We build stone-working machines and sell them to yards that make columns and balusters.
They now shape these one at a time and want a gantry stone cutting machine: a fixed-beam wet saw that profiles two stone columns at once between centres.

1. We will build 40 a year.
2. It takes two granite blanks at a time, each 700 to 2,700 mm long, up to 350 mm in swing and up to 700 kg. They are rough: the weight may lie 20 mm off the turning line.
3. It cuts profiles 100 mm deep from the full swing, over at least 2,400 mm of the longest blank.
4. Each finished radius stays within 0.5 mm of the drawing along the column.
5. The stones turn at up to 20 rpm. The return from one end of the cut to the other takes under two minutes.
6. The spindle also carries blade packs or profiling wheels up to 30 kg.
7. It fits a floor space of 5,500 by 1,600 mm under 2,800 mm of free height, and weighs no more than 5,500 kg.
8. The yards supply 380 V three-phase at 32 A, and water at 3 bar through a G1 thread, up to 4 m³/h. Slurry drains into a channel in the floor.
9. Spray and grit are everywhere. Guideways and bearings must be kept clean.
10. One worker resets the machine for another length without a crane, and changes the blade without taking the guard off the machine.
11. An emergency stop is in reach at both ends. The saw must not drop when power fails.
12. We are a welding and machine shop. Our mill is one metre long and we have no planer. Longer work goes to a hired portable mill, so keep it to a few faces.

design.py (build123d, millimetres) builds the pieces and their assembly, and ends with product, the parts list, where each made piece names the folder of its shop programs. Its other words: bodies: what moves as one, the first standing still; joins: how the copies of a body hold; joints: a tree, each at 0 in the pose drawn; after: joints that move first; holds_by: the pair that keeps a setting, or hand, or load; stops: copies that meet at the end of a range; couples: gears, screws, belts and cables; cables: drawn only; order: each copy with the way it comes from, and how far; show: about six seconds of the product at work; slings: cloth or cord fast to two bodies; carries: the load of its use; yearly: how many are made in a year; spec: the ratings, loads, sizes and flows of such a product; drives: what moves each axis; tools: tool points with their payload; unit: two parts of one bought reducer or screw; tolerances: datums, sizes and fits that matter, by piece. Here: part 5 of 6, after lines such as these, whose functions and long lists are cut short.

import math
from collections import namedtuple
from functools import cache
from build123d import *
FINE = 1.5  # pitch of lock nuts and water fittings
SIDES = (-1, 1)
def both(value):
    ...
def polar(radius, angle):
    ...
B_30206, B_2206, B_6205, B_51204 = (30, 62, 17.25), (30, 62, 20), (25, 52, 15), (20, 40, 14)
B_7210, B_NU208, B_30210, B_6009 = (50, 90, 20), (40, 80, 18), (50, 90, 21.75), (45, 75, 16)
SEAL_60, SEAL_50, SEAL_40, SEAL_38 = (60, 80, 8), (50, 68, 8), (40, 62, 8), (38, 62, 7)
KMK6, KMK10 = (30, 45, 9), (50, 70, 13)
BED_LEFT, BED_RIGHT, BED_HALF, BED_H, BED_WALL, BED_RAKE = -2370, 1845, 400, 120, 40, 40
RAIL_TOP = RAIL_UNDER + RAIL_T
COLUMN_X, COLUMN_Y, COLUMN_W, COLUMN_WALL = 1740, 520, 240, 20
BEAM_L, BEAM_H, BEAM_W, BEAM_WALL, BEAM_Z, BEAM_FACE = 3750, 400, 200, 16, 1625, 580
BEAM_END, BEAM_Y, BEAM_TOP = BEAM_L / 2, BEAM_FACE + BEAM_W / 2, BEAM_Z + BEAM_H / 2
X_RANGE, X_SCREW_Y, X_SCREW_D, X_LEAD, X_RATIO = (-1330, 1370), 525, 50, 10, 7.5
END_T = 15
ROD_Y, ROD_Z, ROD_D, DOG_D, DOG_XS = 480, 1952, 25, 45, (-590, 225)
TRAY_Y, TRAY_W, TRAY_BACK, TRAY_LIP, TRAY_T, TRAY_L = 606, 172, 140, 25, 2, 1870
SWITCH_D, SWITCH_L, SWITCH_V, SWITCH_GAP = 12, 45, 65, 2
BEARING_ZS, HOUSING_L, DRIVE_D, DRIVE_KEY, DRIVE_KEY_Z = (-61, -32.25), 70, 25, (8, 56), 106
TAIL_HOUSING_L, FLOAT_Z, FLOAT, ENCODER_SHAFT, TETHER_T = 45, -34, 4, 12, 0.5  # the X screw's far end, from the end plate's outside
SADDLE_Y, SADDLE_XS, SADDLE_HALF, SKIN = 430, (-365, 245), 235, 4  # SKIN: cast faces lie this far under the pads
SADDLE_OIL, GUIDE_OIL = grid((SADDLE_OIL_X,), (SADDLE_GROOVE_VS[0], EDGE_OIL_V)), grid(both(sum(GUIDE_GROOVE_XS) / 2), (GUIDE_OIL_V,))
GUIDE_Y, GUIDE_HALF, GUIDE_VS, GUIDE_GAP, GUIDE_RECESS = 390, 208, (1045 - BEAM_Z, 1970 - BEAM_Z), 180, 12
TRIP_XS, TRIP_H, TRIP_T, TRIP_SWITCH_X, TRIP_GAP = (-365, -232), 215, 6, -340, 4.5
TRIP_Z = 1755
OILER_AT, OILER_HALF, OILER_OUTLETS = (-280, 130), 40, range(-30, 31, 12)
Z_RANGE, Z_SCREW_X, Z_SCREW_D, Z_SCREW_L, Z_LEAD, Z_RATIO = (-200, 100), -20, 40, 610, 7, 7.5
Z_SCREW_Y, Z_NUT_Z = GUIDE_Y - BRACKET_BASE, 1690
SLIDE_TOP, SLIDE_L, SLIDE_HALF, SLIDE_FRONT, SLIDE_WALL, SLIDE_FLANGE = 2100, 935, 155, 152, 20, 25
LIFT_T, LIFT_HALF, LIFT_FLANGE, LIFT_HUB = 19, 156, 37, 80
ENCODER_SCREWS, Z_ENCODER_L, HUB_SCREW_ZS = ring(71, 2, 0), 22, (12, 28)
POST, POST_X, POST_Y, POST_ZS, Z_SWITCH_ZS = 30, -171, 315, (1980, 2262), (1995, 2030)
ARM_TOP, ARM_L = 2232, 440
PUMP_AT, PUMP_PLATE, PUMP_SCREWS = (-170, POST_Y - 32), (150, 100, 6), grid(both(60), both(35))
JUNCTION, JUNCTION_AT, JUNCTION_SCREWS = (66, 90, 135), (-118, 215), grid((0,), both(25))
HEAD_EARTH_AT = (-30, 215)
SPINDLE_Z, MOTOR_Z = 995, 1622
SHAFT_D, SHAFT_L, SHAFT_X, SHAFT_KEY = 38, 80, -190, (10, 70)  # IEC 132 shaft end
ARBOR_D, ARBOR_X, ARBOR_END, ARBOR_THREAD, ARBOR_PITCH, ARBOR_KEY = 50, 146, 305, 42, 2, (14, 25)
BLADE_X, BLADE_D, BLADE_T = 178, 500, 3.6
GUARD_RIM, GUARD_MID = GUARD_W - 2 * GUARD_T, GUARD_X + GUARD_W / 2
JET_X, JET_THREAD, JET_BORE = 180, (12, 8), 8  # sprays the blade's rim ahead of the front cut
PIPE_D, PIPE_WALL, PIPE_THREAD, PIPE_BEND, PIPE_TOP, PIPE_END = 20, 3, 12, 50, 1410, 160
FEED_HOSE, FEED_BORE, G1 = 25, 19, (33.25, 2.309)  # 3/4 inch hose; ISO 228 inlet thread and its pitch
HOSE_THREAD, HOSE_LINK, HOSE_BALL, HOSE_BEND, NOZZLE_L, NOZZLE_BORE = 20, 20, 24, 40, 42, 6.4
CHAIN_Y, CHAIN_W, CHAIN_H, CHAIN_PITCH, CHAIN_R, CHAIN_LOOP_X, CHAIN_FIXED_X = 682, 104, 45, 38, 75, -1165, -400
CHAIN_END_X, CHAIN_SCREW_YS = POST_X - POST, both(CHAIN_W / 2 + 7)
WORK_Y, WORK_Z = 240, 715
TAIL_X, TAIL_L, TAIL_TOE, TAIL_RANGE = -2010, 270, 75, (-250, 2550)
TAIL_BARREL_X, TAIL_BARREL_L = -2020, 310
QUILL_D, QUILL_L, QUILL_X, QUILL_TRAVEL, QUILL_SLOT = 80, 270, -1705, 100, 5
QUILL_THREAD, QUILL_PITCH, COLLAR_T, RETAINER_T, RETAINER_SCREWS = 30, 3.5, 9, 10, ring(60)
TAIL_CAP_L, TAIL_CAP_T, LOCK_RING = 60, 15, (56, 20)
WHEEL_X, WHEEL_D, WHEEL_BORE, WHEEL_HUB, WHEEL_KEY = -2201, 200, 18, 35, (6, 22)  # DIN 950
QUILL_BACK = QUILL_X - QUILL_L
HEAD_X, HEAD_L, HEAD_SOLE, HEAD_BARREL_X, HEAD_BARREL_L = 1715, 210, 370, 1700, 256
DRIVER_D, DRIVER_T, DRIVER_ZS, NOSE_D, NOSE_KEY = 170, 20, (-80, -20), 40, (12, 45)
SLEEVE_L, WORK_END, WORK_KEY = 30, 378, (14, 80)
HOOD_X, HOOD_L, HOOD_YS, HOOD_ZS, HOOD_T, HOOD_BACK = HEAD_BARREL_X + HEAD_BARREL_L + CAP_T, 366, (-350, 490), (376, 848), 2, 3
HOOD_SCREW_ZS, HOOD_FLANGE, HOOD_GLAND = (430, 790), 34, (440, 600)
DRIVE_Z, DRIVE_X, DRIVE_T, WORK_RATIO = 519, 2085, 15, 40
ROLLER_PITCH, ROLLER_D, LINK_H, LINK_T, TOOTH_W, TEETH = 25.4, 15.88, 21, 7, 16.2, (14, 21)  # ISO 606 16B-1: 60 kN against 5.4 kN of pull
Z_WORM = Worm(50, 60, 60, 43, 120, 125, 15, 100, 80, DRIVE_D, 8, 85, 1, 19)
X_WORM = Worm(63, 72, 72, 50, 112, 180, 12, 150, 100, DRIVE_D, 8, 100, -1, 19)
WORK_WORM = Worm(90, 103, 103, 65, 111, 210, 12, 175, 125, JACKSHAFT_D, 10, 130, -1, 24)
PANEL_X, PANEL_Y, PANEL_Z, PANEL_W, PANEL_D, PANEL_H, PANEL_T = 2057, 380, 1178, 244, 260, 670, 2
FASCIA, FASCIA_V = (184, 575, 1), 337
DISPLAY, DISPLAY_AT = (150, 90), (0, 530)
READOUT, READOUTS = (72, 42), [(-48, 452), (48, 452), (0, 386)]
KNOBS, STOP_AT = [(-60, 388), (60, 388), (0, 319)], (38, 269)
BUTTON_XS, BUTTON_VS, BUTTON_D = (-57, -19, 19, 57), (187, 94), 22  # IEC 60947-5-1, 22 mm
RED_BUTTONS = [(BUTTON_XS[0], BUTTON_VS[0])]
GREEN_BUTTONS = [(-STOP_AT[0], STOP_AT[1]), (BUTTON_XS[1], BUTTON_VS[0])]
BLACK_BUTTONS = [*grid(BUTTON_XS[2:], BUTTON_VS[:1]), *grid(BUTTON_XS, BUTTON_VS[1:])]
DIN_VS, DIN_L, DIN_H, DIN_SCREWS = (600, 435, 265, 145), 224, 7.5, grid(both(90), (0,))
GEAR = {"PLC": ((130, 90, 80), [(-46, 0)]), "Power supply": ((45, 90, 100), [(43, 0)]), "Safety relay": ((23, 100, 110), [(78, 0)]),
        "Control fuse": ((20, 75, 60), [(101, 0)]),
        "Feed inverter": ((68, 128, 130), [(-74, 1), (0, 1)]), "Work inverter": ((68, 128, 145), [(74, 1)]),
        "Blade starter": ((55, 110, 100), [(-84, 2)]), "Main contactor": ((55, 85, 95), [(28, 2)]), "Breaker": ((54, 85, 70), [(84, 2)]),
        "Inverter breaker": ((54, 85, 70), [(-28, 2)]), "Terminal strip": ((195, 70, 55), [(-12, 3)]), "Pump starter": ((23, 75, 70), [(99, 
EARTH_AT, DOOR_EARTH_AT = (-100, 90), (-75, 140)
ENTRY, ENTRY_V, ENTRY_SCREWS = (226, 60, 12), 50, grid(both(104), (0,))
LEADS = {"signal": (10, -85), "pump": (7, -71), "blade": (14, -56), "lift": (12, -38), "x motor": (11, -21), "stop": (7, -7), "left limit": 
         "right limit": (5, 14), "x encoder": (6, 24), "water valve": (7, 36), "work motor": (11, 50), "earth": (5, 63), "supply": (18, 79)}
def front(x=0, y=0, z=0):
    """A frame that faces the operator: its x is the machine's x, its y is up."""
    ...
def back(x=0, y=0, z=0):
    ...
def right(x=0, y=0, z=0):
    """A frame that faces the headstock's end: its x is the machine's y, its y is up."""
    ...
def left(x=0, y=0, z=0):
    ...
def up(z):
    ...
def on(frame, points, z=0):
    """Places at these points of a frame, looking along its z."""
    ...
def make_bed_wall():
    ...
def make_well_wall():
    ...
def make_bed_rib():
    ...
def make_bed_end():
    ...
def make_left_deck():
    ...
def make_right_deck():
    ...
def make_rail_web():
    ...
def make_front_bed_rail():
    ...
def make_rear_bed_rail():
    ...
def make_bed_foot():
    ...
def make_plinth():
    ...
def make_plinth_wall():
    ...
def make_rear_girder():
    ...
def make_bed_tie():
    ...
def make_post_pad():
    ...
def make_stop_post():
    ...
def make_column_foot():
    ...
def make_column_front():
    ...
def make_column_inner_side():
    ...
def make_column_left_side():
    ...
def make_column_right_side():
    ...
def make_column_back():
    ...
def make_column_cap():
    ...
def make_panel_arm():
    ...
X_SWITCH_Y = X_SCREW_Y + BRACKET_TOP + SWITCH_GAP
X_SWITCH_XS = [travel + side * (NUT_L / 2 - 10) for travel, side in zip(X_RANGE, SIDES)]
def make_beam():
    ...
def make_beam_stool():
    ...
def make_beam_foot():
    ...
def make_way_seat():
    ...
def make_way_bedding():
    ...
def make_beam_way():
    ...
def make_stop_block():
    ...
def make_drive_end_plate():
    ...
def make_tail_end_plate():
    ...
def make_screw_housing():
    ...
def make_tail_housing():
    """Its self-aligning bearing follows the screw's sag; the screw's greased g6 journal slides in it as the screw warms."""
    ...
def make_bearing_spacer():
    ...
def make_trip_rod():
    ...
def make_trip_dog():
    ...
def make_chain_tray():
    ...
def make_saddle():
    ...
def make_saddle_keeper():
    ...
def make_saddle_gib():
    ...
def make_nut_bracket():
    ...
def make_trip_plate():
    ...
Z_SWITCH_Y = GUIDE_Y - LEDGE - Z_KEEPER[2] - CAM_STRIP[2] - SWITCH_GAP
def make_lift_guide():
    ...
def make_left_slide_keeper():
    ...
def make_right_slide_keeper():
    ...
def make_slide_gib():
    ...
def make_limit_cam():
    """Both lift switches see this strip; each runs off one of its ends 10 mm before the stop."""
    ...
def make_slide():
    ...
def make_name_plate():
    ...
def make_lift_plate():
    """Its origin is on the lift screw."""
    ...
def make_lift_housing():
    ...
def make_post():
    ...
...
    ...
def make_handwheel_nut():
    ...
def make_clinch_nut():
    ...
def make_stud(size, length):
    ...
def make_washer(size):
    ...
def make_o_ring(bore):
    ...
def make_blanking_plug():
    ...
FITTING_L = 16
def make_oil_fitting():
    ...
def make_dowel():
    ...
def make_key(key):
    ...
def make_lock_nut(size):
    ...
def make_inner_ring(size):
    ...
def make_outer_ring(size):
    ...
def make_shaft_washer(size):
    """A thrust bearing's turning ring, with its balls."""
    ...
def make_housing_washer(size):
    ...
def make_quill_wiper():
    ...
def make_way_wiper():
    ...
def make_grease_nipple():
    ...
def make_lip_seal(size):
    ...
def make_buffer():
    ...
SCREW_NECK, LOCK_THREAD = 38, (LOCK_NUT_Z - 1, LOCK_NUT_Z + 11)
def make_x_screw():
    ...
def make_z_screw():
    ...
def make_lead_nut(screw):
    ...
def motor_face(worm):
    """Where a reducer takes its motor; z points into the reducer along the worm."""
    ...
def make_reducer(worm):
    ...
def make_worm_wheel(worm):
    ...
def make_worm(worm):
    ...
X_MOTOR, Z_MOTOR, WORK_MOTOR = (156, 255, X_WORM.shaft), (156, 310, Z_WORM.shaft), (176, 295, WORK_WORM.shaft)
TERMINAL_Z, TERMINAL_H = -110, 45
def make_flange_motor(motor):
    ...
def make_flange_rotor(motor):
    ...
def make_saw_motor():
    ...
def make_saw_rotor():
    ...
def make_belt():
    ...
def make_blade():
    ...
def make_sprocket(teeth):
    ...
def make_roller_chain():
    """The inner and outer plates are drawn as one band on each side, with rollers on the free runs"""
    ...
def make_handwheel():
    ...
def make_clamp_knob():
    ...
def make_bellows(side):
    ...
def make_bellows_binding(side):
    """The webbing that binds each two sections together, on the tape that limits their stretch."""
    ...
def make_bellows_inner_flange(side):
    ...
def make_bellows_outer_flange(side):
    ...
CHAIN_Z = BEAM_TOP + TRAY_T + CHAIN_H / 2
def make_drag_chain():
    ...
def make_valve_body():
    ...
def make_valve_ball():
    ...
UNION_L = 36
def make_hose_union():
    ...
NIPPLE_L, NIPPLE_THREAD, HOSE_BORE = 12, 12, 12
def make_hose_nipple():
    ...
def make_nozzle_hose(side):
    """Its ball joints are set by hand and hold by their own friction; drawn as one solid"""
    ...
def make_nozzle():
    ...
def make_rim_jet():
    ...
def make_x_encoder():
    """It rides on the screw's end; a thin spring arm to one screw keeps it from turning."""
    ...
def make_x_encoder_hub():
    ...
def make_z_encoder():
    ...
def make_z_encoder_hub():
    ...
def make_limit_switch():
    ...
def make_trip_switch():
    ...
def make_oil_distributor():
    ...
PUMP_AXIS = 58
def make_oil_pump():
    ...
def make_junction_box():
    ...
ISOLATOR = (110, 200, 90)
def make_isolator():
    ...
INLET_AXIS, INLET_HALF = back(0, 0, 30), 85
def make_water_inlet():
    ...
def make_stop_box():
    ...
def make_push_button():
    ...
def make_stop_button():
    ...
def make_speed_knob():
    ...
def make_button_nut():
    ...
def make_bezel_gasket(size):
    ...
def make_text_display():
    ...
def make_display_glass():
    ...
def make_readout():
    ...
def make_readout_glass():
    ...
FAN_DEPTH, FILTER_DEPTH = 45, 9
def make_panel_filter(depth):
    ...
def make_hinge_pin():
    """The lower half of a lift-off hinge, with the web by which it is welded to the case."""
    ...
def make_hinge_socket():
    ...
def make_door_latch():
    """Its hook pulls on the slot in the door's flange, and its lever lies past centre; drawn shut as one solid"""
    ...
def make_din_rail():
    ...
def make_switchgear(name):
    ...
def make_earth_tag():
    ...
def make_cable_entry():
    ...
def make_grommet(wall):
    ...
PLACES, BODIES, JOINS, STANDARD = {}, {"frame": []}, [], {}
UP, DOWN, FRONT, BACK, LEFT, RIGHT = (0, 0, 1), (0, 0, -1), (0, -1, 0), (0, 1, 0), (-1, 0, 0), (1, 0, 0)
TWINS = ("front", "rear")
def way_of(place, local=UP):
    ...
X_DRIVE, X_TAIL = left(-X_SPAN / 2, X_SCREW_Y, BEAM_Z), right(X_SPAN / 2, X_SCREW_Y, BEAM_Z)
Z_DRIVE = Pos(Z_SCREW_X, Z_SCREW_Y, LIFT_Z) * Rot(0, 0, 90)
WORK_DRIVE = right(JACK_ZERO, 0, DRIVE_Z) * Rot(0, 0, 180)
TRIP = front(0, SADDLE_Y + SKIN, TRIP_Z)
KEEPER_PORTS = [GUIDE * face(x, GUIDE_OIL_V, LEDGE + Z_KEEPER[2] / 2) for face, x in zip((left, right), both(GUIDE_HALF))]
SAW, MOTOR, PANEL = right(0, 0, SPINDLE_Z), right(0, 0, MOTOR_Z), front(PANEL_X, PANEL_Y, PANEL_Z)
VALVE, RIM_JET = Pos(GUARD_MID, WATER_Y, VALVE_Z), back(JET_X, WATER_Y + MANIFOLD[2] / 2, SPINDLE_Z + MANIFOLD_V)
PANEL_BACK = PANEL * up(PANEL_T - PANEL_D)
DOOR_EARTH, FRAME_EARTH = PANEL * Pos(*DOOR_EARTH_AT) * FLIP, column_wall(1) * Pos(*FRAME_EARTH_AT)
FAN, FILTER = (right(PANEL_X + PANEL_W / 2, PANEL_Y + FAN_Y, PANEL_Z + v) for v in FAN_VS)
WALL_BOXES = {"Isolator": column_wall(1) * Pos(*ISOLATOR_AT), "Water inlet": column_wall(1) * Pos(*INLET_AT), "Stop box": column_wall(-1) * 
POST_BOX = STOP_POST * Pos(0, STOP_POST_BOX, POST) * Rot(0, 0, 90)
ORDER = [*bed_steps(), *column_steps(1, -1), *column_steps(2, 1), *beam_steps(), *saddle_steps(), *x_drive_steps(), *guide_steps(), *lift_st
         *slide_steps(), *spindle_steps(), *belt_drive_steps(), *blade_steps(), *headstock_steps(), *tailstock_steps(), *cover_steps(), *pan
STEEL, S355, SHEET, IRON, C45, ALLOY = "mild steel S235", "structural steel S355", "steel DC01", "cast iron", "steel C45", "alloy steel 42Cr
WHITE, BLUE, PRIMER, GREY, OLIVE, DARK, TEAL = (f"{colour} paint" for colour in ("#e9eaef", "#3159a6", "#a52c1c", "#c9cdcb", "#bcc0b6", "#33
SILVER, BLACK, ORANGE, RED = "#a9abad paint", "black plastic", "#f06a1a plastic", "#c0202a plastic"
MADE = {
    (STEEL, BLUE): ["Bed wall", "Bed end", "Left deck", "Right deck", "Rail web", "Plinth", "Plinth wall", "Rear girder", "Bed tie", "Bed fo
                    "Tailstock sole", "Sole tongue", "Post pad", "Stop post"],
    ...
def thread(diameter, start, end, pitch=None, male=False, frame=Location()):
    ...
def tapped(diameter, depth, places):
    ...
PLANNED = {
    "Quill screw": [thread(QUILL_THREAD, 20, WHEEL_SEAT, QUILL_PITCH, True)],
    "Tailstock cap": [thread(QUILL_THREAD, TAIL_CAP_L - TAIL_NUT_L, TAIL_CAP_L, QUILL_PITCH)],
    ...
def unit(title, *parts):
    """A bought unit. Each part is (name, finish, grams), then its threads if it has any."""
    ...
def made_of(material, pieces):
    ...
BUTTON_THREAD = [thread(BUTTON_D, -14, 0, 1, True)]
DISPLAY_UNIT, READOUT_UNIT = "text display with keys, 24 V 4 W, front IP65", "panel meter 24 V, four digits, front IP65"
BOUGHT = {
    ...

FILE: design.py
    **unit("jointed coolant hose 1/2 inch with nipple and 1/4 inch round nozzle", ("Hose nipple", ORANGE, 10, [thread(HOSE_THREAD, -NIPPLE_THREAD, 0, FINE, True)]),
           ("Left nozzle hose", "#15142e plastic", 145), ("Right nozzle hose", "#15142e plastic", 155), ("Nozzle", ORANGE, 10)),
    **unit("brass water jet M12 x 1.5, bore 8", ("Rim jet", "brass", 9, [thread(JET_THREAD[0], -JET_THREAD[1], 0, FINE, True)])),
    **unit("hollow-shaft encoder 24 V, 1000 pulses, bore 12, with spring tether", ("X encoder", "aluminium", 200),
           ("X encoder hub", "steel", 40, [thread(4, ENCODER_SHAFT / 2, 11, frame=back(0, 0, HUB_SCREW_ZS[0]))])),
    **unit("hollow-shaft encoder 24 V, 1000 pulses, bore 38", ("Z encoder", BLACK, 220),
           ("Z encoder hub", "steel", 160, [thread(4, SCREW_NECK / 2, 24, frame=back(0, 0, HUB_SCREW_ZS[1]))])),
    **unit("inductive proximity sensor M12 x 1, 24 V, 4 mm range", ("Limit switch", "blackened steel", 30, [thread(SWITCH_D, -SWITCH_L, 0, 1, True)])),
    **unit("inductive block sensor 24 V, 8 mm range", ("Trip switch", BLACK, 70)),
    **unit("oil metering distributor, six outlets", ("Oil distributor", "brass", 150)),
    **unit("enclosed metering oil pump with cup, 380 V 90 W", ("Oil pump", "#dedfdc paint", 5500, tapped(6, 10, on(up(0), PUMP_SCREWS)))),
    **unit("junction box IP66 with terminals and glands", ("Junction box", "#77756e paint", 700, tapped(6, 13, on(up(0), JUNCTION_SCREWS)))),
    **unit("isolator switch 380 V 32 A, IP67, with 30 mA type B residual-current breaker and five-pin inlet connector", ("Isolator", "grey plastic", 1700)),
    **unit("water solenoid valve 24 V 8 W with flow switch, G1 inlet and union for 25 mm hose",
           ("Water inlet", "brass", 1100, [thread(G1[0], -INLET_HALF, 20 - INLET_HALF, G1[1], frame=INLET_AXIS)])),
    **unit("emergency stop button in its box, two channels", ("Stop box", RED, 180)),
    **unit("emergency stop button 22 mm, two channels", ("Stop button", RED, 70, BUTTON_THREAD)),
    **unit("push button 22 mm, red", ("Red button", RED, 40, BUTTON_THREAD)), **unit("push button 22 mm, green", ("Green button", "#1f6b52 plastic", 40, BUTTON_THREAD)),
    **unit("push button 22 mm, black", ("Black button", BLACK, 40, BUTTON_THREAD)), **unit("potentiometer 22 mm, 5k, with knob", ("Speed knob", BLACK, 40, BUTTON_THREAD)),
    **unit("ring nut M22 x 1", ("Button nut", BLACK, 3, [thread(BUTTON_D, 0, 6, 1)])),
    **made_of("rubber EPDM", {**unit(DISPLAY_UNIT, ("Display gasket", "black rubber", 2)), **unit(READOUT_UNIT, ("Readout gasket", "black rubber", 1))}),
    **made_of(STEEL, {**unit("weld-on lift-off hinge 10 x 60, pin half", ("Hinge pin", OLIVE, 24)), **unit("weld-on lift-off hinge 10 x 60, socket half", ("Hinge socket", OLIVE, 16))}),
    **unit("toggle latch 90 x 22, stainless steel, with a catch that a tool frees", ("Door latch", "stainless steel", 55)),
    **unit(DISPLAY_UNIT, ("Text display", "#9a9ea6 plastic", 280), ("Display glass", "#5f7d24 plastic", 15)),
    **unit(READOUT_UNIT, ("Readout", BLACK, 70), ("Readout glass", "#6e1c18 plastic", 5)),
    **unit("top-hat rail EN 60715, 35 x 7.5 x 224", ("DIN rail", "zinc steel", 75)),
    **unit("PLC 24 V, 24 inputs, 16 outputs, three analogue inputs, two encoder counters, RS-485", ("PLC", "grey plastic", 550)),
    **unit("power supply 380 V to 24 V 5 A", ("Power supply", "aluminium", 550)),
    **unit("safety relay 24 V, two channels, instant and delayed contacts, manual reset", ("Safety relay", "yellow plastic", 200)),
    **unit("inverter drive 380 V 0.75 kW 2.5 A, with RS-485, limit inputs, brake relay and safe torque off", ("Feed inverter", BLACK, 900)),
    **unit("inverter drive 380 V 1.5 kW 4.2 A, with RS-485 and safe torque off", ("Work inverter", BLACK, 1200)),
    **unit("soft starter 380 V 7.5 kW 17 A with overload trip and DC brake", ("Blade starter", "grey plastic", 750)),
    **unit("contactor 380 V 32 A, coil 24 V", ("Main contactor", "grey plastic", 550)),
    **unit("circuit breaker, three poles, 380 V D32", ("Breaker", "white plastic", 360)),
    **unit("circuit breaker, three poles, 380 V C16", ("Inverter breaker", "white plastic", 360)),
    **unit("fuse terminal, two poles, 500 V, with T2 A fuses", ("Control fuse", "grey plastic", 60)),
    **unit("filter fan 24 V 5 W, 50 m3/h, IP54, for a 92 mm cut-out", ("Filter fan", "#bcc0b6 plastic", 300)),
    **unit("outlet filter IP54 for a 92 mm cut-out", ("Outlet filter", "#bcc0b6 plastic", 70)),
    **unit("terminal block strip with earth terminals, 54 ways: 6 x 6 mm2, 4 x 4 mm2 and 22 double-deck", ("Terminal strip", "grey plastic", 520)),
    **unit("fused motor starter 380 V 0.6 A, input 24 V", ("Pump starter", "grey plastic", 160)),
    **unit("earth ring terminal M6 with toothed lock washer, 6 mm2", ("Earth tag", "brass", 3)),
    **unit("cable entry plate with thirteen strain-relief grommets", ("Cable entry", BLACK, 150)),
    **made_of("rubber EPDM", {**unit("grommet 20 x 11 for a 15 mm wall", ("Beam grommet", "black rubber", 6)), **unit("grommet 20 x 11 for a 3 mm wall", ("Hood grommet", "black rubber", 4))}),
}
PIECES = {**{name: {"folder": name.lower().replace(" ", "_"), "material": material, "finish": finish, **({"threads": PLANNED[name]} if name in PLANNED else {})}
             for (material, finish), names in MADE.items() for name in names}, **STANDARD, **BOUGHT}


# ================================================================ cables and hoses
def cable(diameter, *runs, finish="black rubber"):
    """Each run is a body, then corners on it. A corner is rounded to 3.2 diameters, or as far as its straights allow."""
    bodies, points = zip(*[(body, Vector(*corner)) for body, *corners in runs for corner in corners])
    legs = [b - a for a, b in zip(points, points[1:])]
    wanted = [0, *(3.2 * diameter * math.tan(math.radians(a.get_angle(b)) / 2) for a, b in zip(legs, legs[1:])), 0]
    room = [min(1, 0.98 * leg.length / (a + b + 0.01)) for leg, a, b in zip(legs, wanted, wanted[1:])]
    through = [(bodies[0], points[0], legs[0])]
    for k in range(1, len(legs)):
        setback = wanted[k] * min(room[k - 1:k + 1])
        ends = [(points[k] - legs[k - 1].normalized() * setback, legs[k - 1]), (points[k] + legs[k].normalized() * setback, legs[k])]
        through += [(bodies[k], *end) for end in ends[:1 + (setback > 0.5)]]
    through.append((bodies[-1], points[-1], legs[-1]))
    return {"d": diameter, "finish": finish, "through": [[body, [round(v, 1) for v in at], [round(v, 3) for v in way.normalized()]] for body, at, way in through]}


def spot(frame, x=0, y=0, z=0):
    return tuple((frame * Pos(x, y, z)).position)


# Cable routes inside the panel, the beam and the hood, and behind the head
# The ties that bundle the cables and hold them to the column and the tray are left out
# In the drag chain run PUR chain cables made for a bend of 5 diameters, and a wire-helix PU water hose made for R60
LANES = {"signal": 643.5, "pump": 656, "blade": 668, "lift": 682.5, "water": 709.5, "x motor": 755, "stop": 768}  # y in the tray and the drag chain
ENTRY_Z, RISER_Y, ARCH_Z, LOOM_Y = PANEL_Z + ENTRY_V, 700, 1925, PANEL_Y + 80
CHAIN_TOP, JUNCTION_Z = ARM_TOP + CHAIN_H / 2, SLIDE_TOP + LIFT_T
JUNCTION_LEFT, JUNCTION_BACK = JUNCTION_AT[0] - JUNCTION[0] / 2, JUNCTION_AT[1] + JUNCTION[1] / 2
GREY_HOSE, OIL_LINE, EARTH_WIRE = "#8d9094 rubber", "#b9b4a4 plastic", "#9bbf30 plastic"


def lead(name, out_y, *corners, slide=(), **look):
    """From the terminal strip through the entry plate, out to this y."""
    diameter, x = LEADS[name][0], PANEL_X + LEADS[name][1]
    y, strip = PANEL_Y + PANEL_D - 36, PANEL_Z + DIN_VS[-1] - GEAR["Terminal strip"][0][1] / 2
    corners = [(x, *corner[1:]) if corner[0] is None else corner for corner in corners]
    return cable(diameter, ("frame", (x, y, strip), (x, y - 12, ENTRY_Z), (x, out_y, ENTRY_Z), *corners), ("slide", *slide), **look)


def in_tray(name, diameter, end):
    y, z = LANES[name], BEAM_TOP + TRAY_T + diameter / 2 + 0.5
    return [(BEAM_END, y, ARCH_Z), (BEAM_END - 130, y, z), (end, y, z)]


def in_chain(name, diameter):
    """Along the tray and round the drag chain's loop."""
    y, knee = LANES[name], Vector(CHAIN_END_X - 32, CHAIN_TOP)
    reach = knee - (CHAIN_LOOP_X, CHAIN_Z + CHAIN_R)
    turn = (270 - math.degrees(math.atan2(reach.Y, reach.X) + math.acos(CHAIN_R / reach.length))) / 4
    loop = [polar(CHAIN_R / math.cos(math.radians(turn / 2)), 270 - turn * (k + 0.5)) for k in range(4)]
    return [*in_tray(name, diameter, CHAIN_FIXED_X + 160), (CHAIN_FIXED_X + 50, y, CHAIN_Z), *[(CHAIN_LOOP_X + x, y, CHAIN_Z + CHAIN_R + z) for x, z in loop]]


def off_chain(name, x):
    return [(CHAIN_END_X - 32, LANES[name], CHAIN_TOP), (x, LANES[name], CHAIN_TOP)]


def to_head(name, x, *corners):
    return lead(name, RISER_Y, (None, RISER_Y, ARCH_Z), *in_chain(name, LEADS[name][0]), slide=[*off_chain(name, x), *corners])


def to_left_end(name, *corners):
    return lead(name, LANES[name], (None, LANES[name], ARCH_Z), *in_tray(name, LEADS[name][0], 150 - BEAM_END), *corners)


def panel_leads():
    x_motor = spot(X_DRIVE * motor_face(X_WORM), X_MOTOR[0] / 2 + TERMINAL_H, 0, TERMINAL_Z)
    z_motor = spot(Z_DRIVE * motor_face(Z_WORM), Z_MOTOR[0] / 2 + 27, 0, TERMINAL_Z - 42)
    work_motor = spot(WORK_DRIVE * motor_face(WORK_WORM), WORK_MOTOR[0] / 2 + 25, 0, TERMINAL_Z - 42)
    post, bed_end = spot(POST_BOX, -35, 0, 21), BED_LEFT - 15
    stop, isolator, valve = spot(WALL_BOXES["Stop box"], 0, 35, 21), spot(WALL_BOXES["Isolator"], 20, ISOLATOR[1] / 2, 45), spot(WALL_BOXES["Water inlet"], z=95)
    gland_x, inside, wall = HOOD_X - 43, HOOD_GLAND[0], COLUMN_X + COLUMN_W / 2 + 12
    return [*[to_head(name, x, (x, 560, 2205), (x, JUNCTION_BACK, 2205)) for name, x in (("signal", -140), ("pump", -127), ("blade", -112))],
            to_head("lift", z_motor[0], z_motor),
            to_left_end("x motor", (-BEAM_END, LANES["x motor"], 1945), (x_motor[0], 600, 1945), (x_motor[0], 620, 1800), (*x_motor[:2], 1745), x_motor),
            to_left_end("stop", (-1905, LANES["stop"], 1880), (-1905, LANES["stop"], 1380), (*stop[:2], 1250), stop),
            cable(LEADS["stop"][0], ("frame", (*stop[:2], stop[2] - 70), (*stop[:2], 60), (stop[0], BED_HALF + 15, 60), (bed_end, BED_HALF + 15, 60),
                                     (bed_end, post[1] + 36, 60), (bed_end, post[1] + 36, 850), (bed_end, post[1], 890), (*post[:2], post[2] - 35), post)),
            *[lead(name, BEAM_Y, (None, BEAM_Y, BEAM_Z + v), (BEAM_END - 80, BEAM_Y, BEAM_Z + v), (x, BEAM_Y, BEAM_Z + SWITCH_V), (x, X_SWITCH_Y + SWITCH_L, BEAM_Z + SWITCH_V))
              for name, x, v in zip(("left limit", "right limit"), X_SWITCH_XS, both(2.8))],
            lead("x encoder", 672, (None, 668, 1300), (1910, 668, 1300), (1910, 668, BEAM_Z), (1910, X_SCREW_Y + 25, BEAM_Z)),
            lead("water valve", 815, (wall, 815, ENTRY_Z), (wall, 830, 480), (valve[0] + 40, 830, 420), (valve[0] + 40, *valve[1:]), valve),
            lead("work motor", 755, (wall, 755, ENTRY_Z - 20), (wall, 755, 740), (gland_x, 755, 730), (gland_x, 580, 720), (gland_x, *HOOD_GLAND),
                 (HOOD_X + 60, *HOOD_GLAND), (DRIVE_X, inside, work_motor[2]), (work_motor[0], inside, work_motor[2]), work_motor),
            lead("earth", 685, (wall, 685, ENTRY_Z - 40), spot(FRAME_EARTH, 55, 0, 3.2), spot(FRAME_EARTH, 20, 0, 3.2), finish=EARTH_WIRE),
            lead("supply", 725, (wall, 725, ENTRY_Z - 20), (wall, 725, 930), (*isolator[:2], 800), isolator)]


def oil_lines(outlets):
    """Two run down the saddle's face to the beam's ways, one to the left keeper, and three behind the lift guide to its ways and the right keeper."""
    edge, face, rear = (TRIP_XS[1] - GUIDE_HALF - 1) / 2, SADDLE_Y + SKIN - FITTING_L, SADDLE_Y - SKIN + FITTING_L
    near, far = ([spot(port, z=out) for out in (FITTING_L + 14, FITTING_L - 10)] for port in KEEPER_PORTS)
    down = [(at, (x, at[1] - 6, at[2]), (x, face - out, TRIP_Z + 78), (x, face - out, BEAM_Z + v), (x, face + 10, BEAM_Z + v))
            for at, (x, v), out in zip(outlets, SADDLE_OIL[::-1], (16, 24))]
    behind = [(at, (edge, *at[1:]), (edge, rear + out, at[2]), (x, rear + out, BEAM_Z + v), (x, rear - 10, BEAM_Z + v))
              for at, (x, v), out in zip(outlets[3:], GUIDE_OIL, (16, 24))]
    low, top = outlets[2], outlets[5]
    keepers = [(low, (near[0][0], *low[1:]), *near), (top, (edge, *top[1:]), (edge, rear + 24, top[2]), (far[0][0], rear + 24, top[2]), *far)]
    return [cable(4, ("saddle", *corners), finish=OIL_LINE) for corners in (*down, *behind, *keepers)]

def head_leads():
    lid, top = JUNCTION_AT[1] - JUNCTION[1] / 2 - 4, JUNCTION_Z + JUNCTION[2]
    trip, oiler = TRIP * Pos(TRIP_SWITCH_X, ROD_Z - TRIP_Z, TRIP_T + 10), TRIP * Pos(*OILER_AT, TRIP_T + 7)
    inlet, pump_z = spot(WALL_BOXES["Water inlet"] * INLET_AXIS, z=INLET_HALF - 22), POST_ZS[1] + PUMP_PLATE[2] + PUMP_AXIS
    past_motor = [(-75, y, MOTOR_Z + v) for y, v in ((140, 400), (140, 230), (102, 150), (102, 80), (122, 30), (122, -30), (102, -80), (102, -160), (55, -160))]
    hanging_loop = [(x, 190, z) for x, z in ((-222, 2030), (-222, 1925), (-245, 1882), (-285, 1882), (-312, 1945), (-303, 2060), (-225, 2185))]
    return [cable(LEADS["blade"][0], ("slide", (-100, lid, 2160), (-100, 115, 2160), *past_motor)),
            cable(7, ("slide", (-130, 200, top), (-130, 200, pump_z), (-130, PUMP_AT[1] - 40, pump_z))),
            cable(6, ("slide", (Z_SCREW_X, Z_SCREW_Y + LIFT_HUB / 2 - 0.5, 2075), (Z_SCREW_X, 395, 2075), (-100, 395, 2150), (-100, JUNCTION_BACK, 2150))),
            *[cable(5, ("slide", (POST_X, Z_SWITCH_Y - SWITCH_L, z), (POST_X, y, z), *corners, (JUNCTION_LEFT, *corners[-1][1:])))
              for y, z, corners in zip((230, 260), Z_SWITCH_ZS, ([(-185, 230, 2150)], hanging_loop))],
            cable(5, ("slide", (JUNCTION_LEFT, 215, 2200), (-250, 215, 2200), (-310, 300, 2000)), ("saddle", (-315, 360, 1830), spot(trip, y=-122), spot(trip, y=-48))),
            cable(6, ("slide", (-180, PUMP_AT[1] - 40, 2290), (-180, 205, 2290), (-222, 240, 2180), (-235, 290, 1900)),
                  ("saddle", (-260, 360, 1900), (-280, 370, 1985), spot(oiler, y=OILER_HALF + 60), spot(oiler, y=OILER_HALF + 12)), finish=OIL_LINE),
            cable(4, ("slide", *[(x, HEAD_EARTH_AT[1], JUNCTION_Z + 3.2) for x in (HEAD_EARTH_AT[0] - 20, JUNCTION_LEFT + JUNCTION[0])]), finish=EARTH_WIRE),
            *oil_lines([spot(oiler, 24, v) for v in OILER_OUTLETS]),
            cable(FEED_HOSE, ("frame", inlet, (*inlet[:2], 1200), (1945, LANES["water"] + 14, 1380), (1945, LANES["water"] + 14, ARCH_Z + 25), *in_chain("water", FEED_HOSE)[1:]),
                  ("slide", *off_chain("water", -130), (-60, 765, 2240), (174, 765, 2215), (174, 275, 2200), (195, 275, 1900), (GUARD_MID, 275, PIPE_TOP),
                   (GUARD_MID, PIPE_END + UNION_L - 22, PIPE_TOP)), finish=GREY_HOSE)]


def terminal(name, copy=0, shift=0):
    (_, _, depth), places = GEAR[name]
    return spot(PANEL_BACK, places[copy][0], DIN_VS[places[copy][1]] + shift, DIN_H + depth)


def wire(diameter, a, b, finish="#23408e plastic"):
    return cable(diameter, ("frame", a, (a[0], LOOM_Y, a[2]), (b[0], LOOM_Y, b[2]), b), finish=finish)


def panel_wires():
    """The door's wires are drawn taut, without their plugs and service loop"""
    def door(at, depth=48):
        return spot(PANEL, *at, FASCIA[2] - depth)
    strip = [spot(PANEL_BACK, x, DIN_VS[-1], DIN_H + GEAR["Terminal strip"][0][2]) for x in range(-105, 76, 30)]
    inverters = [("Feed inverter", 0), ("Feed inverter", 1), ("Work inverter", 0)]
    drives = [("Blade starter", 0), *inverters]
    mains = [(strip[6], terminal("Breaker", 0, -18)), (terminal("Breaker"), terminal("Main contactor", 0, -18)), (terminal("Breaker", 0, 18), terminal("Control fuse", 0, -12)),
             (terminal("Control fuse", 0, 12), terminal("Power supply", 0, -20)), *[(terminal("Main contactor", 0, 18), terminal(name, 0, 18)) for name in ("Blade starter", "Inverter breaker")],
             *[(terminal("Inverter breaker", 0, -18), terminal(*inverter, 25)) for inverter in inverters], *[(terminal(*drive, -25), way) for drive, way in zip(drives, strip)],
             (terminal("Inverter breaker"), terminal("Pump starter", 0, 16)), (terminal("Pump starter", 0, -16), strip[4])]
    control = [(terminal("Power supply", 0, 20), terminal("PLC", 0, 20)), (terminal("Power supply"), terminal("Safety relay", 0, 24)),
               (terminal("Safety relay", 0, 8), terminal("Main contactor")), (terminal("Safety relay", 0, -8), door(STOP_AT)), (door(STOP_AT), strip[5]),
               *[(terminal(source, 0, -28), terminal(*drive, v)) for source, v in (("PLC", 2), ("Safety relay", 10)) for drive in drives],
               *[(terminal("Power supply", 0, side * 10), spot(FAN, -25, side * 42, -FAN_DEPTH)) for side in SIDES],
               (terminal("PLC", 0, -20), strip[4]), (terminal("PLC", 0, 10), door(DISPLAY_AT, 40)),
               *[(terminal("PLC", 0, pole), door((x, v + pole))) for x, v in [*KNOBS, *RED_BUTTONS, *GREEN_BUTTONS, *BLACK_BUTTONS] for pole in both(4)],
               (terminal("PLC", 0, -12), terminal("Pump starter")), *[(terminal(*inverter, 38), strip[4]) for inverter in inverters[:2]],
               *[(terminal(*inverter, -8), door(at, 45)) for inverter, at in zip(inverters, READOUTS)]]
    earth, strap = PANEL_BACK * Pos(*EARTH_AT, 3.2), DOOR_EARTH * up(PANEL_T + 3.2)
    return [*[wire(6, *ends, BLACK) for ends in mains], *[wire(3, *ends) for ends in control],
            cable(4, ("frame", spot(earth, 20), spot(earth, 45), spot(earth, 45, DIN_VS[-1] - EARTH_AT[1] - GEAR["Terminal strip"][0][1] / 2, 14)), finish=EARTH_WIRE),
            cable(4, ("frame", spot(strap, 20), spot(strap, 45), strip[2]), finish=EARTH_WIRE)]


CABLES = [*panel_leads(), *head_leads(), *panel_wires()]


def placed(name, piece):
    return [place * piece for place in PLACES[name]]


if __name__ == "__main__":
    assembly = Compound(children=[
        *placed("Well wall", make_well_wall()),  # Well wall
        *placed("Bed rib", make_bed_rib()),  # Bed rib
        *placed("Bed end", make_bed_end()),  # Bed end
        *placed("Bed wall", make_bed_wall()),  # Bed wall
        *placed("Left deck", make_left_deck()),  # Left deck
        *placed("Right deck", make_right_deck()),  # Right deck
        *placed("Rail web", make_rail_web()),  # Rail web
        *placed("Front bed rail", make_front_bed_rail()),  # Front bed rail
        *placed("Rear bed rail", make_rear_bed_rail()),  # Rear bed rail
        *placed("Plinth wall", make_plinth_wall()),  # Plinth wall
        *placed("Plinth", make_plinth()),  # Plinth
        *placed("Rear girder", make_rear_girder()),  # Rear girder
        *placed("Bed tie", make_bed_tie()),  # Bed tie
        *placed("Bed foot", make_bed_foot()),  # Bed foot
        *placed("Post pad", make_post_pad()),  # Post pad
        *placed("Column foot", make_column_foot()),  # Column foot
        *placed("Column front", make_column_front()),  # Column front
        *placed("Column inner side", make_column_inner_side()),  # Column inner side
        *placed("Column left side", make_column_left_side()),  # Column left side
        *placed("Column back", make_column_back()),  # Column back
        *placed("Column cap", make_column_cap()),  # Column cap
        *placed("Dowel", make_dowel()),  # Dowel
        *placed("Hex bolt M20x55", make_hex_bolt(20, 55)),  # Hex bolt M20x55
        *placed("Column right side", make_column_right_side()),  # Column right side
        *placed("Panel arm", make_panel_arm()),  # Panel arm
        *placed("Beam", make_beam()),  # Beam
        *placed("Way seat", make_way_seat()),  # Way seat
        *placed("Stop block", make_stop_block()),  # Stop block
        *placed("Beam stool", make_beam_stool()),  # Beam stool
        *placed("Beam foot", make_beam_foot()),  # Beam foot
        *placed("Way bedding", make_way_bedding()),  # Way bedding
        *placed("Beam way", make_beam_way()),  # Beam way
        *placed("Sunk screw M12x55", make_sunk_screw(12, 55)),  # Sunk screw M12x55
        *placed("Buffer", make_buffer()),  # Buffer
        *placed("Limit switch", make_limit_switch()),  # Limit switch
        *placed("Switch nut", make_thin_nut(SWITCH_D)),  # Switch nut
        *placed("Saddle", make_saddle()),  # Saddle
        *placed("Nut bracket", make_nut_bracket()),  # Nut bracket
        *placed("Cap screw M12x45", make_cap_screw(12, 45)),  # Cap screw M12x45
        *placed("Saddle gib", make_saddle_gib()),  # Saddle gib
        *placed("Oil fitting", make_oil_fitting()),  # Oil fitting
        *placed("Set screw M10x60", make_set_screw(10, 60)),  # Set screw M10x60
        *placed("Nut M10", make_nut(10)),  # Nut M10
        *placed("Saddle keeper", make_saddle_keeper()),  # Saddle keeper
        *placed("Cap screw M12x40", make_cap_screw(12, 40)),  # Cap screw M12x40
        *placed("Drive end plate", make_drive_end_plate()),  # Drive end plate
        *placed("Screw housing", make_screw_housing()),  # Screw housing
        *placed("Cap screw M8x30", make_cap_screw(8, 30)),  # Cap screw M8x30
        *placed("Taper 30206 outer", make_outer_ring(B_30206)),  # Taper 30206 outer
        *placed("Taper 30206 inner", make_inner_ring(B_30206)),  # Taper 30206 inner
        *placed("Lip seal 38", make_lip_seal(SEAL_38)),  # Lip seal 38
        *placed("X screw", make_x_screw()),  # X screw
        *placed("X nut", make_lead_nut(X_SCREW_D)),  # X nut
        *placed("Bearing spacer", make_bearing_spacer()),  # Bearing spacer
        *placed("Lock nut KMK6", make_lock_nut(KMK6)),  # Lock nut KMK6
        *placed("Key 8x56", make_key(DRIVE_KEY)),  # Key 8x56
        *placed("X reducer", make_reducer(X_WORM)),  # X reducer
        *placed("X worm wheel", make_worm_wheel(X_WORM)),  # X worm wheel
        *placed("X worm", make_worm(X_WORM)),  # X worm
        *placed("X motor", make_flange_motor(X_MOTOR)),  # X motor
        *placed("X rotor", make_flange_rotor(X_MOTOR)),  # X rotor
        *placed("Hex bolt M10x25", make_hex_bolt(10, 25)),  # Hex bolt M10x25
        *placed("End washer", make_end_washer()),  # End washer
        *placed("Hex bolt M12x30", make_hex_bolt(12, 30)),  # Hex bolt M12x30
        *placed("Ball 2206 outer", make_outer_ring(B_2206)),  # Ball 2206 outer
        *placed("Ball 2206 inner", make_inner_ring(B_2206)),  # Ball 2206 inner
        *placed("Tail end plate", make_tail_end_plate()),  # Tail end plate
        *placed("Tail housing", make_tail_housing()),  # Tail housing
        *placed("X encoder", make_x_encoder()),  # X encoder
        *placed("X encoder hub", make_x_encoder_hub()),  # X encoder hub
        *placed("Beam grommet", make_grommet(END_T)),  # Beam grommet
        *placed("Set screw M4x4", make_set_screw(4, 4)),  # Set screw M4x4
        *placed("Lift guide", make_lift_guide()),  # Lift guide
        *placed("Cap screw M16x30", make_cap_screw(16, 30)),  # Cap screw M16x30
        *placed("Lift plate", make_lift_plate()),  # Lift plate
        *placed("Post", make_post()),  # Post
        *placed("Chain arm", make_chain_arm()),  # Chain arm
        *placed("Pump plate", make_pump_plate()),  # Pump plate
        *placed("Oil pump", make_oil_pump()),  # Oil pump
        *placed("Cap screw M6x16", make_cap_screw(6, 16)),  # Cap screw M6x16
        *placed("Earth tag", make_earth_tag()),  # Earth tag
        *placed("Button screw M6x12", make_button_screw(6, 12)),  # Button screw M6x12
        *placed("Lift housing", make_lift_housing()),  # Lift housing
        *placed("Z encoder", make_z_encoder()),  # Z encoder
        *placed("Z encoder hub", make_z_encoder_hub()),  # Z encoder hub
        *placed("Cap screw M4x30", make_cap_screw(4, 30)),  # Cap screw M4x30
        *placed("Z screw", make_z_screw()),  # Z screw
        *placed("Z nut", make_lead_nut(Z_SCREW_D)),  # Z nut
        *placed("Z reducer", make_reducer(Z_WORM)),  # Z reducer
        *placed("Z worm wheel", make_worm_wheel(Z_WORM)),  # Z worm wheel
        *placed("Z worm", make_worm(Z_WORM)),  # Z worm
        *placed("Z motor", make_flange_motor(Z_MOTOR)),  # Z motor
        *placed("Z rotor", make_flange_rotor(Z_MOTOR)),  # Z rotor
        *placed("Cap screw M8x70", make_cap_screw(8, 70)),  # Cap screw M8x70
        *placed("Junction box", make_junction_box()),  # Junction box
        *placed("Cap screw M6x30", make_cap_screw(6, 30)),  # Cap screw M6x30
        *placed("Slide", make_slide()),  # Slide
        *placed("Way wiper", make_way_wiper()),  # Way wiper
        *placed("Slide gib", make_slide_gib()),  # Slide gib
        *placed("Left slide keeper", make_left_slide_keeper()),  # Left slide keeper
        *placed("Right slide keeper", make_right_slide_keeper()),  # Right slide keeper
        *placed("Sunk screw M10x40", make_sunk_screw(10, 40)),  # Sunk screw M10x40
        *placed("Set screw M10x40", make_set_screw(10, 40)),  # Set screw M10x40
        *placed("Hex bolt M10x40", make_hex_bolt(10, 40)),  # Hex bolt M10x40
        *placed("Limit cam", make_limit_cam()),  # Limit cam
        *placed("Sunk screw M5x16", make_sunk_screw(5, 16)),  # Sunk screw M5x16
        *placed("Name plate", make_name_plate()),  # Name plate
        *placed("Button screw M5x12", make_button_screw(5, 12)),  # Button screw M5x12
        *placed("Spindle box", make_spindle_box()),  # Spindle box
        *placed("Saw spindle", make_saw_spindle()),  # Saw spindle
        *placed("Angular 7210 outer", make_outer_ring(B_7210)),  # Angular 7210 outer
        *placed("Angular 7210 inner", make_inner_ring(B_7210)),  # Angular 7210 inner
        *placed("Lock nut KMK10", make_lock_nut(KMK10)),  # Lock nut KMK10
        *placed("Bearing cap", make_bearing_cap()),  # Bearing cap
        *placed("Lip seal 60", make_lip_seal(SEAL_60)),  # Lip seal 60
        *placed("O-ring 86x2", make_o_ring(B_7210[1])),  # O-ring 86x2
        *placed("Cap screw M6x25", make_cap_screw(6, 25)),  # Cap screw M6x25
        *placed("Roller NU208 outer", make_outer_ring(B_NU208)),  # Roller NU208 outer
        *placed("Roller NU208 inner", make_inner_ring(B_NU208)),  # Roller NU208 inner
        *placed("Pulley sleeve", make_pulley_sleeve()),  # Pulley sleeve
        *placed("Sealing ring", make_washer(SEALING_RING)),  # Sealing ring
        *placed("Cap screw M12x16", make_cap_screw(12, 16)),  # Cap screw M12x16
        *placed("Blanking plug", make_blanking_plug()),  # Blanking plug
        *placed("Motor plate", make_motor_plate()),  # Motor plate
        *placed("Thin nut M10", make_thin_nut(10)),  # Thin nut M10
        *placed("Hex bolt M10x80", make_hex_bolt(10, 80)),  # Hex bolt M10x80
        *placed("Washer M12", make_washer(WASHERS[12])),  # Washer M12
        *placed("Hex bolt M12x40", make_hex_bolt(12, 40)),  # Hex bolt M12x40
        *placed("Saw motor", make_saw_motor()),  # Saw motor
        *placed("Saw rotor", make_saw_rotor()),  # Saw rotor
        *placed("Hex bolt M10x35", make_hex_bolt(10, 35)),  # Hex bolt M10x35
        *placed("Pulley cap", make_pulley_cap()),  # Pulley cap
        *placed("Lip seal 50", make_lip_seal(SEAL_50)),  # Lip seal 50
        *placed("O-ring 76x2", make_o_ring(B_NU208[1])),  # O-ring 76x2
        *placed("Belt cover back", make_belt_cover_back()),  # Belt cover back
        *placed("Cover post", make_cover_post()),  # Cover post
        *placed("Hex bolt M8x16", make_hex_bolt(8, 16)),  # Hex bolt M8x16
        *placed("Key 10x70", make_key(SHAFT_KEY)),  # Key 10x70
        *placed("Pulley", make_pulley()),  # Pulley
        *placed("Belt", make_belt()),  # Belt
        *placed("Belt cover face", make_belt_cover_face()),  # Belt cover face
        *placed("Belt cover rim", make_belt_cover_rim()),  # Belt cover rim
        *placed("Guard back", make_guard_back()),  # Guard back
        *placed("Guard rim", make_guard_rim()),  # Guard rim
        *placed("Lug", make_lug()),  # Lug
        *placed("Pipe stay", make_pipe_stay()),  # Pipe stay
        *placed("Clinch nut", make_clinch_nut()),  # Clinch nut
        *placed("Splash flap", make_splash_flap()),  # Splash flap
        *placed("Flap strip", make_flap_strip()),  # Flap strip
        *placed("Button screw M6x16", make_button_screw(6, 16)),  # Button screw M6x16
        *placed("Key 14x25", make_key(ARBOR_KEY)),  # Key 14x25
        *placed("Blade seat", make_blade_seat()),  # Blade seat
        *placed("Blade", make_blade()),  # Blade
        *placed("Pressure disc", make_pressure_disc()),  # Pressure disc
        *placed("Arbor spacer", make_arbor_spacer()),  # Arbor spacer
        *placed("Blade nut", make_thin_nut(ARBOR_THREAD)),  # Blade nut
        *placed("Guard door", make_guard_door()),  # Guard door
        *placed("Manifold plate", make_manifold_plate()),  # Manifold plate
        *placed("Water manifold", make_water_manifold()),  # Water manifold
        *placed("Rim jet", make_rim_jet()),  # Rim jet
        *placed("Water riser", make_water_riser()),  # Water riser
        *placed("Valve body", make_valve_body()),  # Valve body
        *placed("Valve ball", make_valve_ball()),  # Valve ball
        *placed("Water pipe", make_water_pipe()),  # Water pipe
        *placed("Hose union", make_hose_union()),  # Hose union
        *placed("Hose nipple", make_hose_nipple()),  # Hose nipple
        *placed("Left nozzle hose", make_nozzle_hose(-1)),  # Left nozzle hose
        *placed("Nozzle", make_nozzle()),  # Nozzle
        *placed("Right nozzle hose", make_nozzle_hose(1)),  # Right nozzle hose
        *placed("Headstock sole", make_headstock_sole()),  # Headstock sole
        *placed("Pedestal face", make_pedestal_face()),  # Pedestal face
        *placed("Headstock end", make_headstock_end()),  # Headstock end
        *placed("Headstock top", make_headstock_top()),  # Headstock top
        *placed("Headstock barrel", make_headstock_barrel()),  # Headstock barrel
        *placed("Headstock side", make_headstock_side()),  # Headstock side
        *placed("Taper 30210 outer", make_outer_ring(B_30210)),  # Taper 30210 outer
        *placed("Taper 30210 inner", make_inner_ring(B_30210)),  # Taper 30210 inner
        *placed("Work spindle", make_work_spindle()),  # Work spindle
        *placed("Seal sleeve", make_seal_sleeve()),  # Seal sleeve
        *placed("Key 12x45", make_key(NOSE_KEY)),  # Key 12x45
        *placed("Driver plate", make_driver_plate()),  # Driver plate
        *placed("Set screw M8x12", make_set_screw(8, 12)),  # Set screw M8x12
        *placed("Driver point", make_driver_point()),  # Driver point
        *placed("Driver centre", make_driver_centre()),  # Driver centre
        *placed("Hex bolt M16x35", make_hex_bolt(16, 35)),  # Hex bolt M16x35
        *placed("Hood back", make_hood_back()),  # Hood back
        *placed("Hood grommet", make_grommet(HOOD_BACK)),  # Hood grommet
        *placed("Drive post", make_drive_post()),  # Drive post
        *placed("Key 14x80", make_key(WORK_KEY)),  # Key 14x80
        *placed("Spindle sprocket", make_sprocket(TEETH[1])),  # Spindle sprocket
        *placed("Drive plate", make_drive_plate()),  # Drive plate
        *placed("Work reducer", make_reducer(WORK_WORM)),  # Work reducer
        *placed("Work worm wheel", make_worm_wheel(WORK_WORM)),  # Work worm wheel
        *placed("Work worm", make_worm(WORK_WORM)),  # Work worm
        *placed("Work motor", make_flange_motor(WORK_MOTOR)),  # Work motor
        *placed("Work rotor", make_flange_rotor(WORK_MOTOR)),  # Work rotor
        *placed("Jackshaft", make_jackshaft()),  # Jackshaft
        *placed("Ball 6009 outer", make_outer_ring(B_6009)),  # Ball 6009 outer
        *placed("Ball 6009 inner", make_inner_ring(B_6009)),  # Ball 6009 inner
        *placed("Drive sprocket", make_sprocket(TEETH[0])),  # Drive sprocket
        *placed("Washer M16", make_washer(WASHERS[16])),  # Washer M16
        *placed("Hex bolt M16x40", make_hex_bolt(16, 40)),  # Hex bolt M16x40
        *placed("Roller chain", make_roller_chain()),  # Roller chain
        *placed("Hood", make_hood()),  # Hood
        *placed("Hood end", make_hood_end()),  # Hood end
        *placed("Hood floor", make_hood_floor()),  # Hood floor
        *placed("Tailstock sole", make_tailstock_sole()),  # Tailstock sole
        *placed("Tailstock end", make_tailstock_end()),  # Tailstock end
        *placed("Tailstock top", make_tailstock_top()),  # Tailstock top
        *placed("Tailstock barrel", make_tailstock_barrel()),  # Tailstock barrel
        *placed("Tailstock side", make_tailstock_side()),  # Tailstock side
        *placed("Sole tongue", make_sole_tongue()),  # Sole tongue
        *placed("Tailstock gib", make_tailstock_gib()),  # Tailstock gib
        *placed("Set screw M8x25", make_set_screw(8, 25)),  # Set screw M8x25
        *placed("Quill", make_quill()),  # Quill
        *placed("Ball 6205 outer", make_outer_ring(B_6205)),  # Ball 6205 outer
        *placed("Ball 6205 inner", make_inner_ring(B_6205)),  # Ball 6205 inner
        *placed("Lip seal 40", make_lip_seal(SEAL_40)),  # Lip seal 40
        *placed("Live centre", make_live_centre()),  # Live centre
        *placed("Thrust 51204 outer", make_housing_washer(B_51204)),  # Thrust 51204 outer
        *placed("Thrust 51204 inner", make_shaft_washer(B_51204)),  # Thrust 51204 inner
        *placed("Quill screw", make_quill_screw()),  # Quill screw
        *placed("Quill retainer", make_quill_retainer()),  # Quill retainer
        *placed("Cap screw M6x20", make_cap_screw(6, 20)),  # Cap screw M6x20
        *placed("Quill wiper", make_quill_wiper()),  # Quill wiper
        *placed("Grease nipple", make_grease_nipple()),  # Grease nipple
        *placed("Set screw M10x25", make_set_screw(10, 25)),  # Set screw M10x25
        *placed("Clamp knob", make_clamp_knob()),  # Clamp knob
        *placed("Tailstock cap", make_tailstock_cap()),  # Tailstock cap
        *placed("Lock ring", make_lock_ring()),  # Lock ring
        *placed("Lock lever", make_lock_lever()),  # Lock lever
        *placed("Key 6x22", make_key(WHEEL_KEY)),  # Key 6x22
        *placed("Handwheel", make_handwheel()),  # Handwheel
        *placed("Handwheel nut", make_handwheel_nut()),  # Handwheel nut
        *placed("Hex bolt M16x65", make_hex_bolt(16, 65)),  # Hex bolt M16x65
        *placed("Clamp bar", make_clamp_bar()),  # Clamp bar
        *placed("Cap screw M12x20", make_cap_screw(12, 20)),  # Cap screw M12x20
        *placed("Left bellows outer flange", make_bellows_outer_flange(-1)),  # Left bellows outer flange
        *placed("Left bellows inner flange", make_bellows_inner_flange(-1)),  # Left bellows inner flange
        *placed("Left bellows", make_bellows(-1)),  # Left bellows
        *placed("Left bellows binding", make_bellows_binding(-1)),  # Left bellows binding
        *placed("Right bellows outer flange", make_bellows_outer_flange(1)),  # Right bellows outer flange
        *placed("Right bellows inner flange", make_bellows_inner_flange(1)),  # Right bellows inner flange
        *placed("Right bellows", make_bellows(1)),  # Right bellows
        *placed("Right bellows binding", make_bellows_binding(1)),  # Right bellows binding
        *placed("Chain tray", make_chain_tray()),  # Chain tray
        *placed("Drag chain", make_drag_chain()),  # Drag chain
        *placed("Trip rod", make_trip_rod()),  # Trip rod
        *placed("Trip dog", make_trip_dog()),  # Trip dog
        *placed("Hex bolt M10x30", make_hex_bolt(10, 30)),  # Hex bolt M10x30
        *placed("Trip plate", make_trip_plate()),  # Trip plate
        *placed("Hex bolt M8x20", make_hex_bolt(8, 20)),  # Hex bolt M8x20
        *placed("Trip switch", make_trip_switch()),  # Trip switch
        *placed("Cap screw M5x25", make_cap_screw(5, 25)),  # Cap screw M5x25
        *placed("Oil distributor", make_oil_distributor()),  # Oil distributor
        *placed("Cap screw M5x20", make_cap_screw(5, 20)),  # Cap screw M5x20
        *placed("Panel case", make_panel_case()),  # Panel case
        *placed("Panel left side", make_panel_left_side()),  # Panel left side
        *placed("Panel right side", make_panel_right_side()),  # Panel right side
        *placed("Panel sole", make_panel_sole()),  # Panel sole
        *placed("Door frame", make_door_frame()),  # Door frame
        *placed("Hinge pin", make_hinge_pin()),  # Hinge pin
        *placed("Stud M5x8", make_stud(5, 8)),  # Stud M5x8
        *placed("DIN rail", make_din_rail()),  # DIN rail
        *placed("Nut M5", make_nut(5)),  # Nut M5
        *placed("Stud M6x12", make_stud(6, 12)),  # Stud M6x12
        *placed("Nut M6", make_nut(6)),  # Nut M6
        *placed("Cable entry", make_cable_entry()),  # Cable entry
        *placed("Button screw M5x20", make_button_screw(5, 20)),  # Button screw M5x20
        *placed("Panel door", make_panel_door()),  # Panel door
        *placed("Hinge socket", make_hinge_socket()),  # Hinge socket
        *placed("Door gasket", make_door_gasket()),  # Door gasket
        *placed("Panel fascia", make_panel_fascia()),  # Panel fascia
        *placed("Speed knob", make_speed_knob()),  # Speed knob
        *placed("Stop button", make_stop_button()),  # Stop button
        *placed("Red button", make_push_button()),  # Red button
        *placed("Green button", make_push_button()),  # Green button
        *placed("Black button", make_push_button()),  # Black button
        *placed("Button nut", make_button_nut()),  # Button nut
        *placed("Text display", make_text_display()),  # Text display
        *placed("Display glass", make_display_glass()),  # Display glass
        *placed("Display gasket", make_bezel_gasket(DISPLAY)),  # Display gasket
        *placed("Readout", make_readout()),  # Readout
        *placed("Readout glass", make_readout_glass()),  # Readout glass
        *placed("Readout gasket", make_bezel_gasket(READOUT)),  # Readout gasket
        *placed("PLC", make_switchgear("PLC")),  # PLC
        *placed("Power supply", make_switchgear("Power supply")),  # Power supply
        *placed("Safety relay", make_switchgear("Safety relay")),  # Safety relay
        *placed("Control fuse", make_switchgear("Control fuse")),  # Control fuse
        *placed("Feed inverter", make_switchgear("Feed inverter")),  # Feed inverter
        *placed("Work inverter", make_switchgear("Work inverter")),  # Work inverter
        *placed("Blade starter", make_switchgear("Blade starter")),  # Blade starter
        *placed("Main contactor", make_switchgear("Main contactor")),  # Main contactor
        *placed("Breaker", make_switchgear("Breaker")),  # Breaker
        *placed("Inverter breaker", make_switchgear("Inverter breaker")),  # Inverter breaker
        *placed("Terminal strip", make_switchgear("Terminal strip")),  # Terminal strip
        *placed("Pump starter", make_switchgear("Pump starter")),  # Pump starter
        *placed("Filter fan", make_panel_filter(FAN_DEPTH)),  # Filter fan
        *placed("Outlet filter", make_panel_filter(FILTER_DEPTH)),  # Outlet filter
        *placed("Door latch", make_door_latch()),  # Door latch
        *placed("Isolator", make_isolator()),  # Isolator
        *placed("Water inlet", make_water_inlet()),  # Water inlet
        *placed("Stop post", make_stop_post()),  # Stop post
        *placed("Stop box", make_stop_box()),  # Stop box
    ])


QUILL_TURNS = 360 * QUILL_TRAVEL / QUILL_PITCH


def hinge(name, carrier, frame, **more):
    return {"name": name, "type": "hinge", "on": carrier, "moves": name, "at": list(frame.position), "axis": way_of(frame), **more}


product = {
    "name": "Gantry stone cutting machine",
    "yearly": 40,
    "pieces": PIECES,
    "bodies": BODIES,
    "joins": JOINS,
    "tolerances": {"together": [["Saddle", "Lift guide"], ["Slide", "Spindle box"]]},

    "joints": [
        {"name": "x", "type": "slide", "on": "frame", "moves": "saddle", "at": [0, X_SCREW_Y, BEAM_Z], "axis": RIGHT, "range": X_RANGE},
        {"name": "z", "type": "slide", "on": "saddle", "moves": "slide", "at": [Z_SCREW_X, Z_SCREW_Y, Z_NUT_Z], "axis": UP, "range": Z_RANGE},
        hinge("blade", "slide", SAW), hinge("saw rotor", "slide", MOTOR),
        hinge("x screw", "frame", X_DRIVE), hinge("x rotor", "frame", X_DRIVE * motor_face(X_WORM)),
        hinge("z screw", "slide", Z_DRIVE), hinge("z rotor", "slide", Z_DRIVE * motor_face(Z_WORM)),
        hinge("jackshaft", "frame", WORK_DRIVE), hinge("work rotor", "frame", WORK_DRIVE * motor_face(WORK_WORM)),
        hinge("valve", "slide", VALVE * front(), range=[0, 90], holds_by=["Valve body-1", "Valve ball-1"]),
        # The tailstock's four bolts and each quill's knob are slackened before these move; their turns are no joints here
        # A metre of pinch bar through the heel's socket into the deck's holes walks the tailstock along at 12:1, with about 100 N by hand.
        {"name": "tailstock", "type": "slide", "on": "frame", "moves": "tailstock", "at": [TAIL_X, 0, RAIL_TOP], "axis": RIGHT, "range": TAIL_RANGE,
         "after": {"x": X_RANGE[1]}, "holds_by": ["Clamp bar-1", "Front bed rail-1"]},
        *[joint for k, (twin, y) in enumerate(zip(TWINS, both(WORK_Y)), 1) for joint in (
            hinge(f"{twin} spindle", "frame", right(HEAD_BARREL_X, y, WORK_Z)),
            {"name": f"{twin} quill", "type": "slide", "on": "tailstock", "moves": f"{twin} quill", "at": [QUILL_X, y, WORK_Z], "axis": RIGHT,
             "range": [0, QUILL_TRAVEL], "holds_by": [f"Clamp knob-{k}", f"Quill-{k}"]},
            hinge(f"{twin} handwheel", f"{twin} quill", right(QUILL_BACK, y, WORK_Z), range=[0, QUILL_TURNS], after={f"{twin} lock": QUILL_TURNS}),
            hinge(f"{twin} lock", f"{twin} handwheel", left(TAIL_BARREL_X - TAIL_CAP_L, y, WORK_Z), type="screw", pitch=QUILL_PITCH, range=[0, QUILL_TURNS]),
            hinge(f"{twin} centre", f"{twin} quill", right(QUILL_X, y, WORK_Z)))],
    ],
    "stops": [
        *[{"joint": "x", "at": at, "between": ["Nut bracket-1", f"Buffer-{k}"]} for k, at in enumerate(X_RANGE, 1)],
        *[{"joint": "z", "at": at, "between": ["Slide-1", "Cap screw M16x30-1"]} for at in Z_RANGE],
        *[{"joint": "tailstock", "at": at, "between": [f"Clamp bar-{k}", f"Cap screw M12x20-{k}"]} for k, at in enumerate(TAIL_RANGE, 1)],
        *[{"joint": f"{twin} quill", "at": at, "between": [f"Quill-{k}", f"{pin}-{k}"]}
          for k, twin in enumerate(TWINS, 1) for at, pin in ((0, "Clamp knob"), (QUILL_TRAVEL, "Set screw M10x25"))],
    ],
    "couples": [
        {"follows": "x screw", "drive": "x", "ratio": 360 / X_LEAD, "between": ["X screw-1", "X nut-1"], "unit": True},
        {"follows": "x rotor", "drive": "x screw", "ratio": X_RATIO, "between": ["X worm-1", "X worm wheel-1"], "unit": True},
        {"follows": "z screw", "drive": "z", "ratio": 360 / Z_LEAD, "between": ["Z screw-1", "Z nut-1"], "unit": True},
        {"follows": "z rotor", "drive": "z screw", "ratio": Z_RATIO, "between": ["Z worm-1", "Z worm wheel-1"], "unit": True},
        {"follows": "saw rotor", "drive": "blade", "between": ["Pulley-2", "Pulley-1"], "belt": "Belt-1"},
        {"follows": "jackshaft", "drive": "front spindle", "between": ["Drive sprocket-2", "Spindle sprocket-1"], "belt": "Roller chain-1"},
        {"follows": "rear spindle", "drive": "jackshaft", "between": ["Spindle sprocket-2", "Drive sprocket-1"], "belt": "Roller chain-2"},
        {"follows": "work rotor", "drive": "jackshaft", "ratio": WORK_RATIO, "between": ["Work worm-1", "Work worm wheel-1"], "unit": True},
        *[{"follows": f"{twin} quill", "drive": f"{twin} handwheel", "ratio": QUILL_PITCH / 360, "between": [f"Tailstock cap-{k}", f"Quill screw-{k}"]}
          for k, twin in enumerate(TWINS, 1)],
    ],
    # The bellows fold, and never stop the saddle: they run from 180 to 2960 of their 3000 mm. They are drawn at one length
    "slings": [[f"{name} bellows{part}-1", "frame", "saddle"] for name in ("Left", "Right") for part in ("", " binding")],
    # Feeds: 5.1 N m x 7.5 x 0.87 in the worm, then 2 pi x 0.35 / lead in the screw. Work: 10.2 N m x 40 x 0.75 x 1.5 x 0.96.
    # The inverters give 1.5 times that for a minute. The blade's rim runs at 38 m/s.
    "drives": [
        {"joint": "x", "by": ["X motor-1", "X rotor-1"], "rated": 7300, "peak": 10900, "speed": 31},
        {"joint": "z", "by": ["Z motor-1", "Z rotor-1"], "rated": 10400, "peak": 15600, "speed": 21.7, "brake": True},
        {"joint": "blade", "by": ["Saw motor-1", "Saw rotor-1"], "rated": 47, "peak": 100, "speed": 8640},
        {"joint": "front spindle", "by": ["Work motor-1", "Work rotor-1"], "rated": 440, "peak": 660, "speed": 140},
    ],
    "tools": [{"on": "Saw spindle-1", "at": [BLADE_X, 0, SPINDLE_Z], "payload_kg": 30}],  # a pack of blades or a profiling wheel
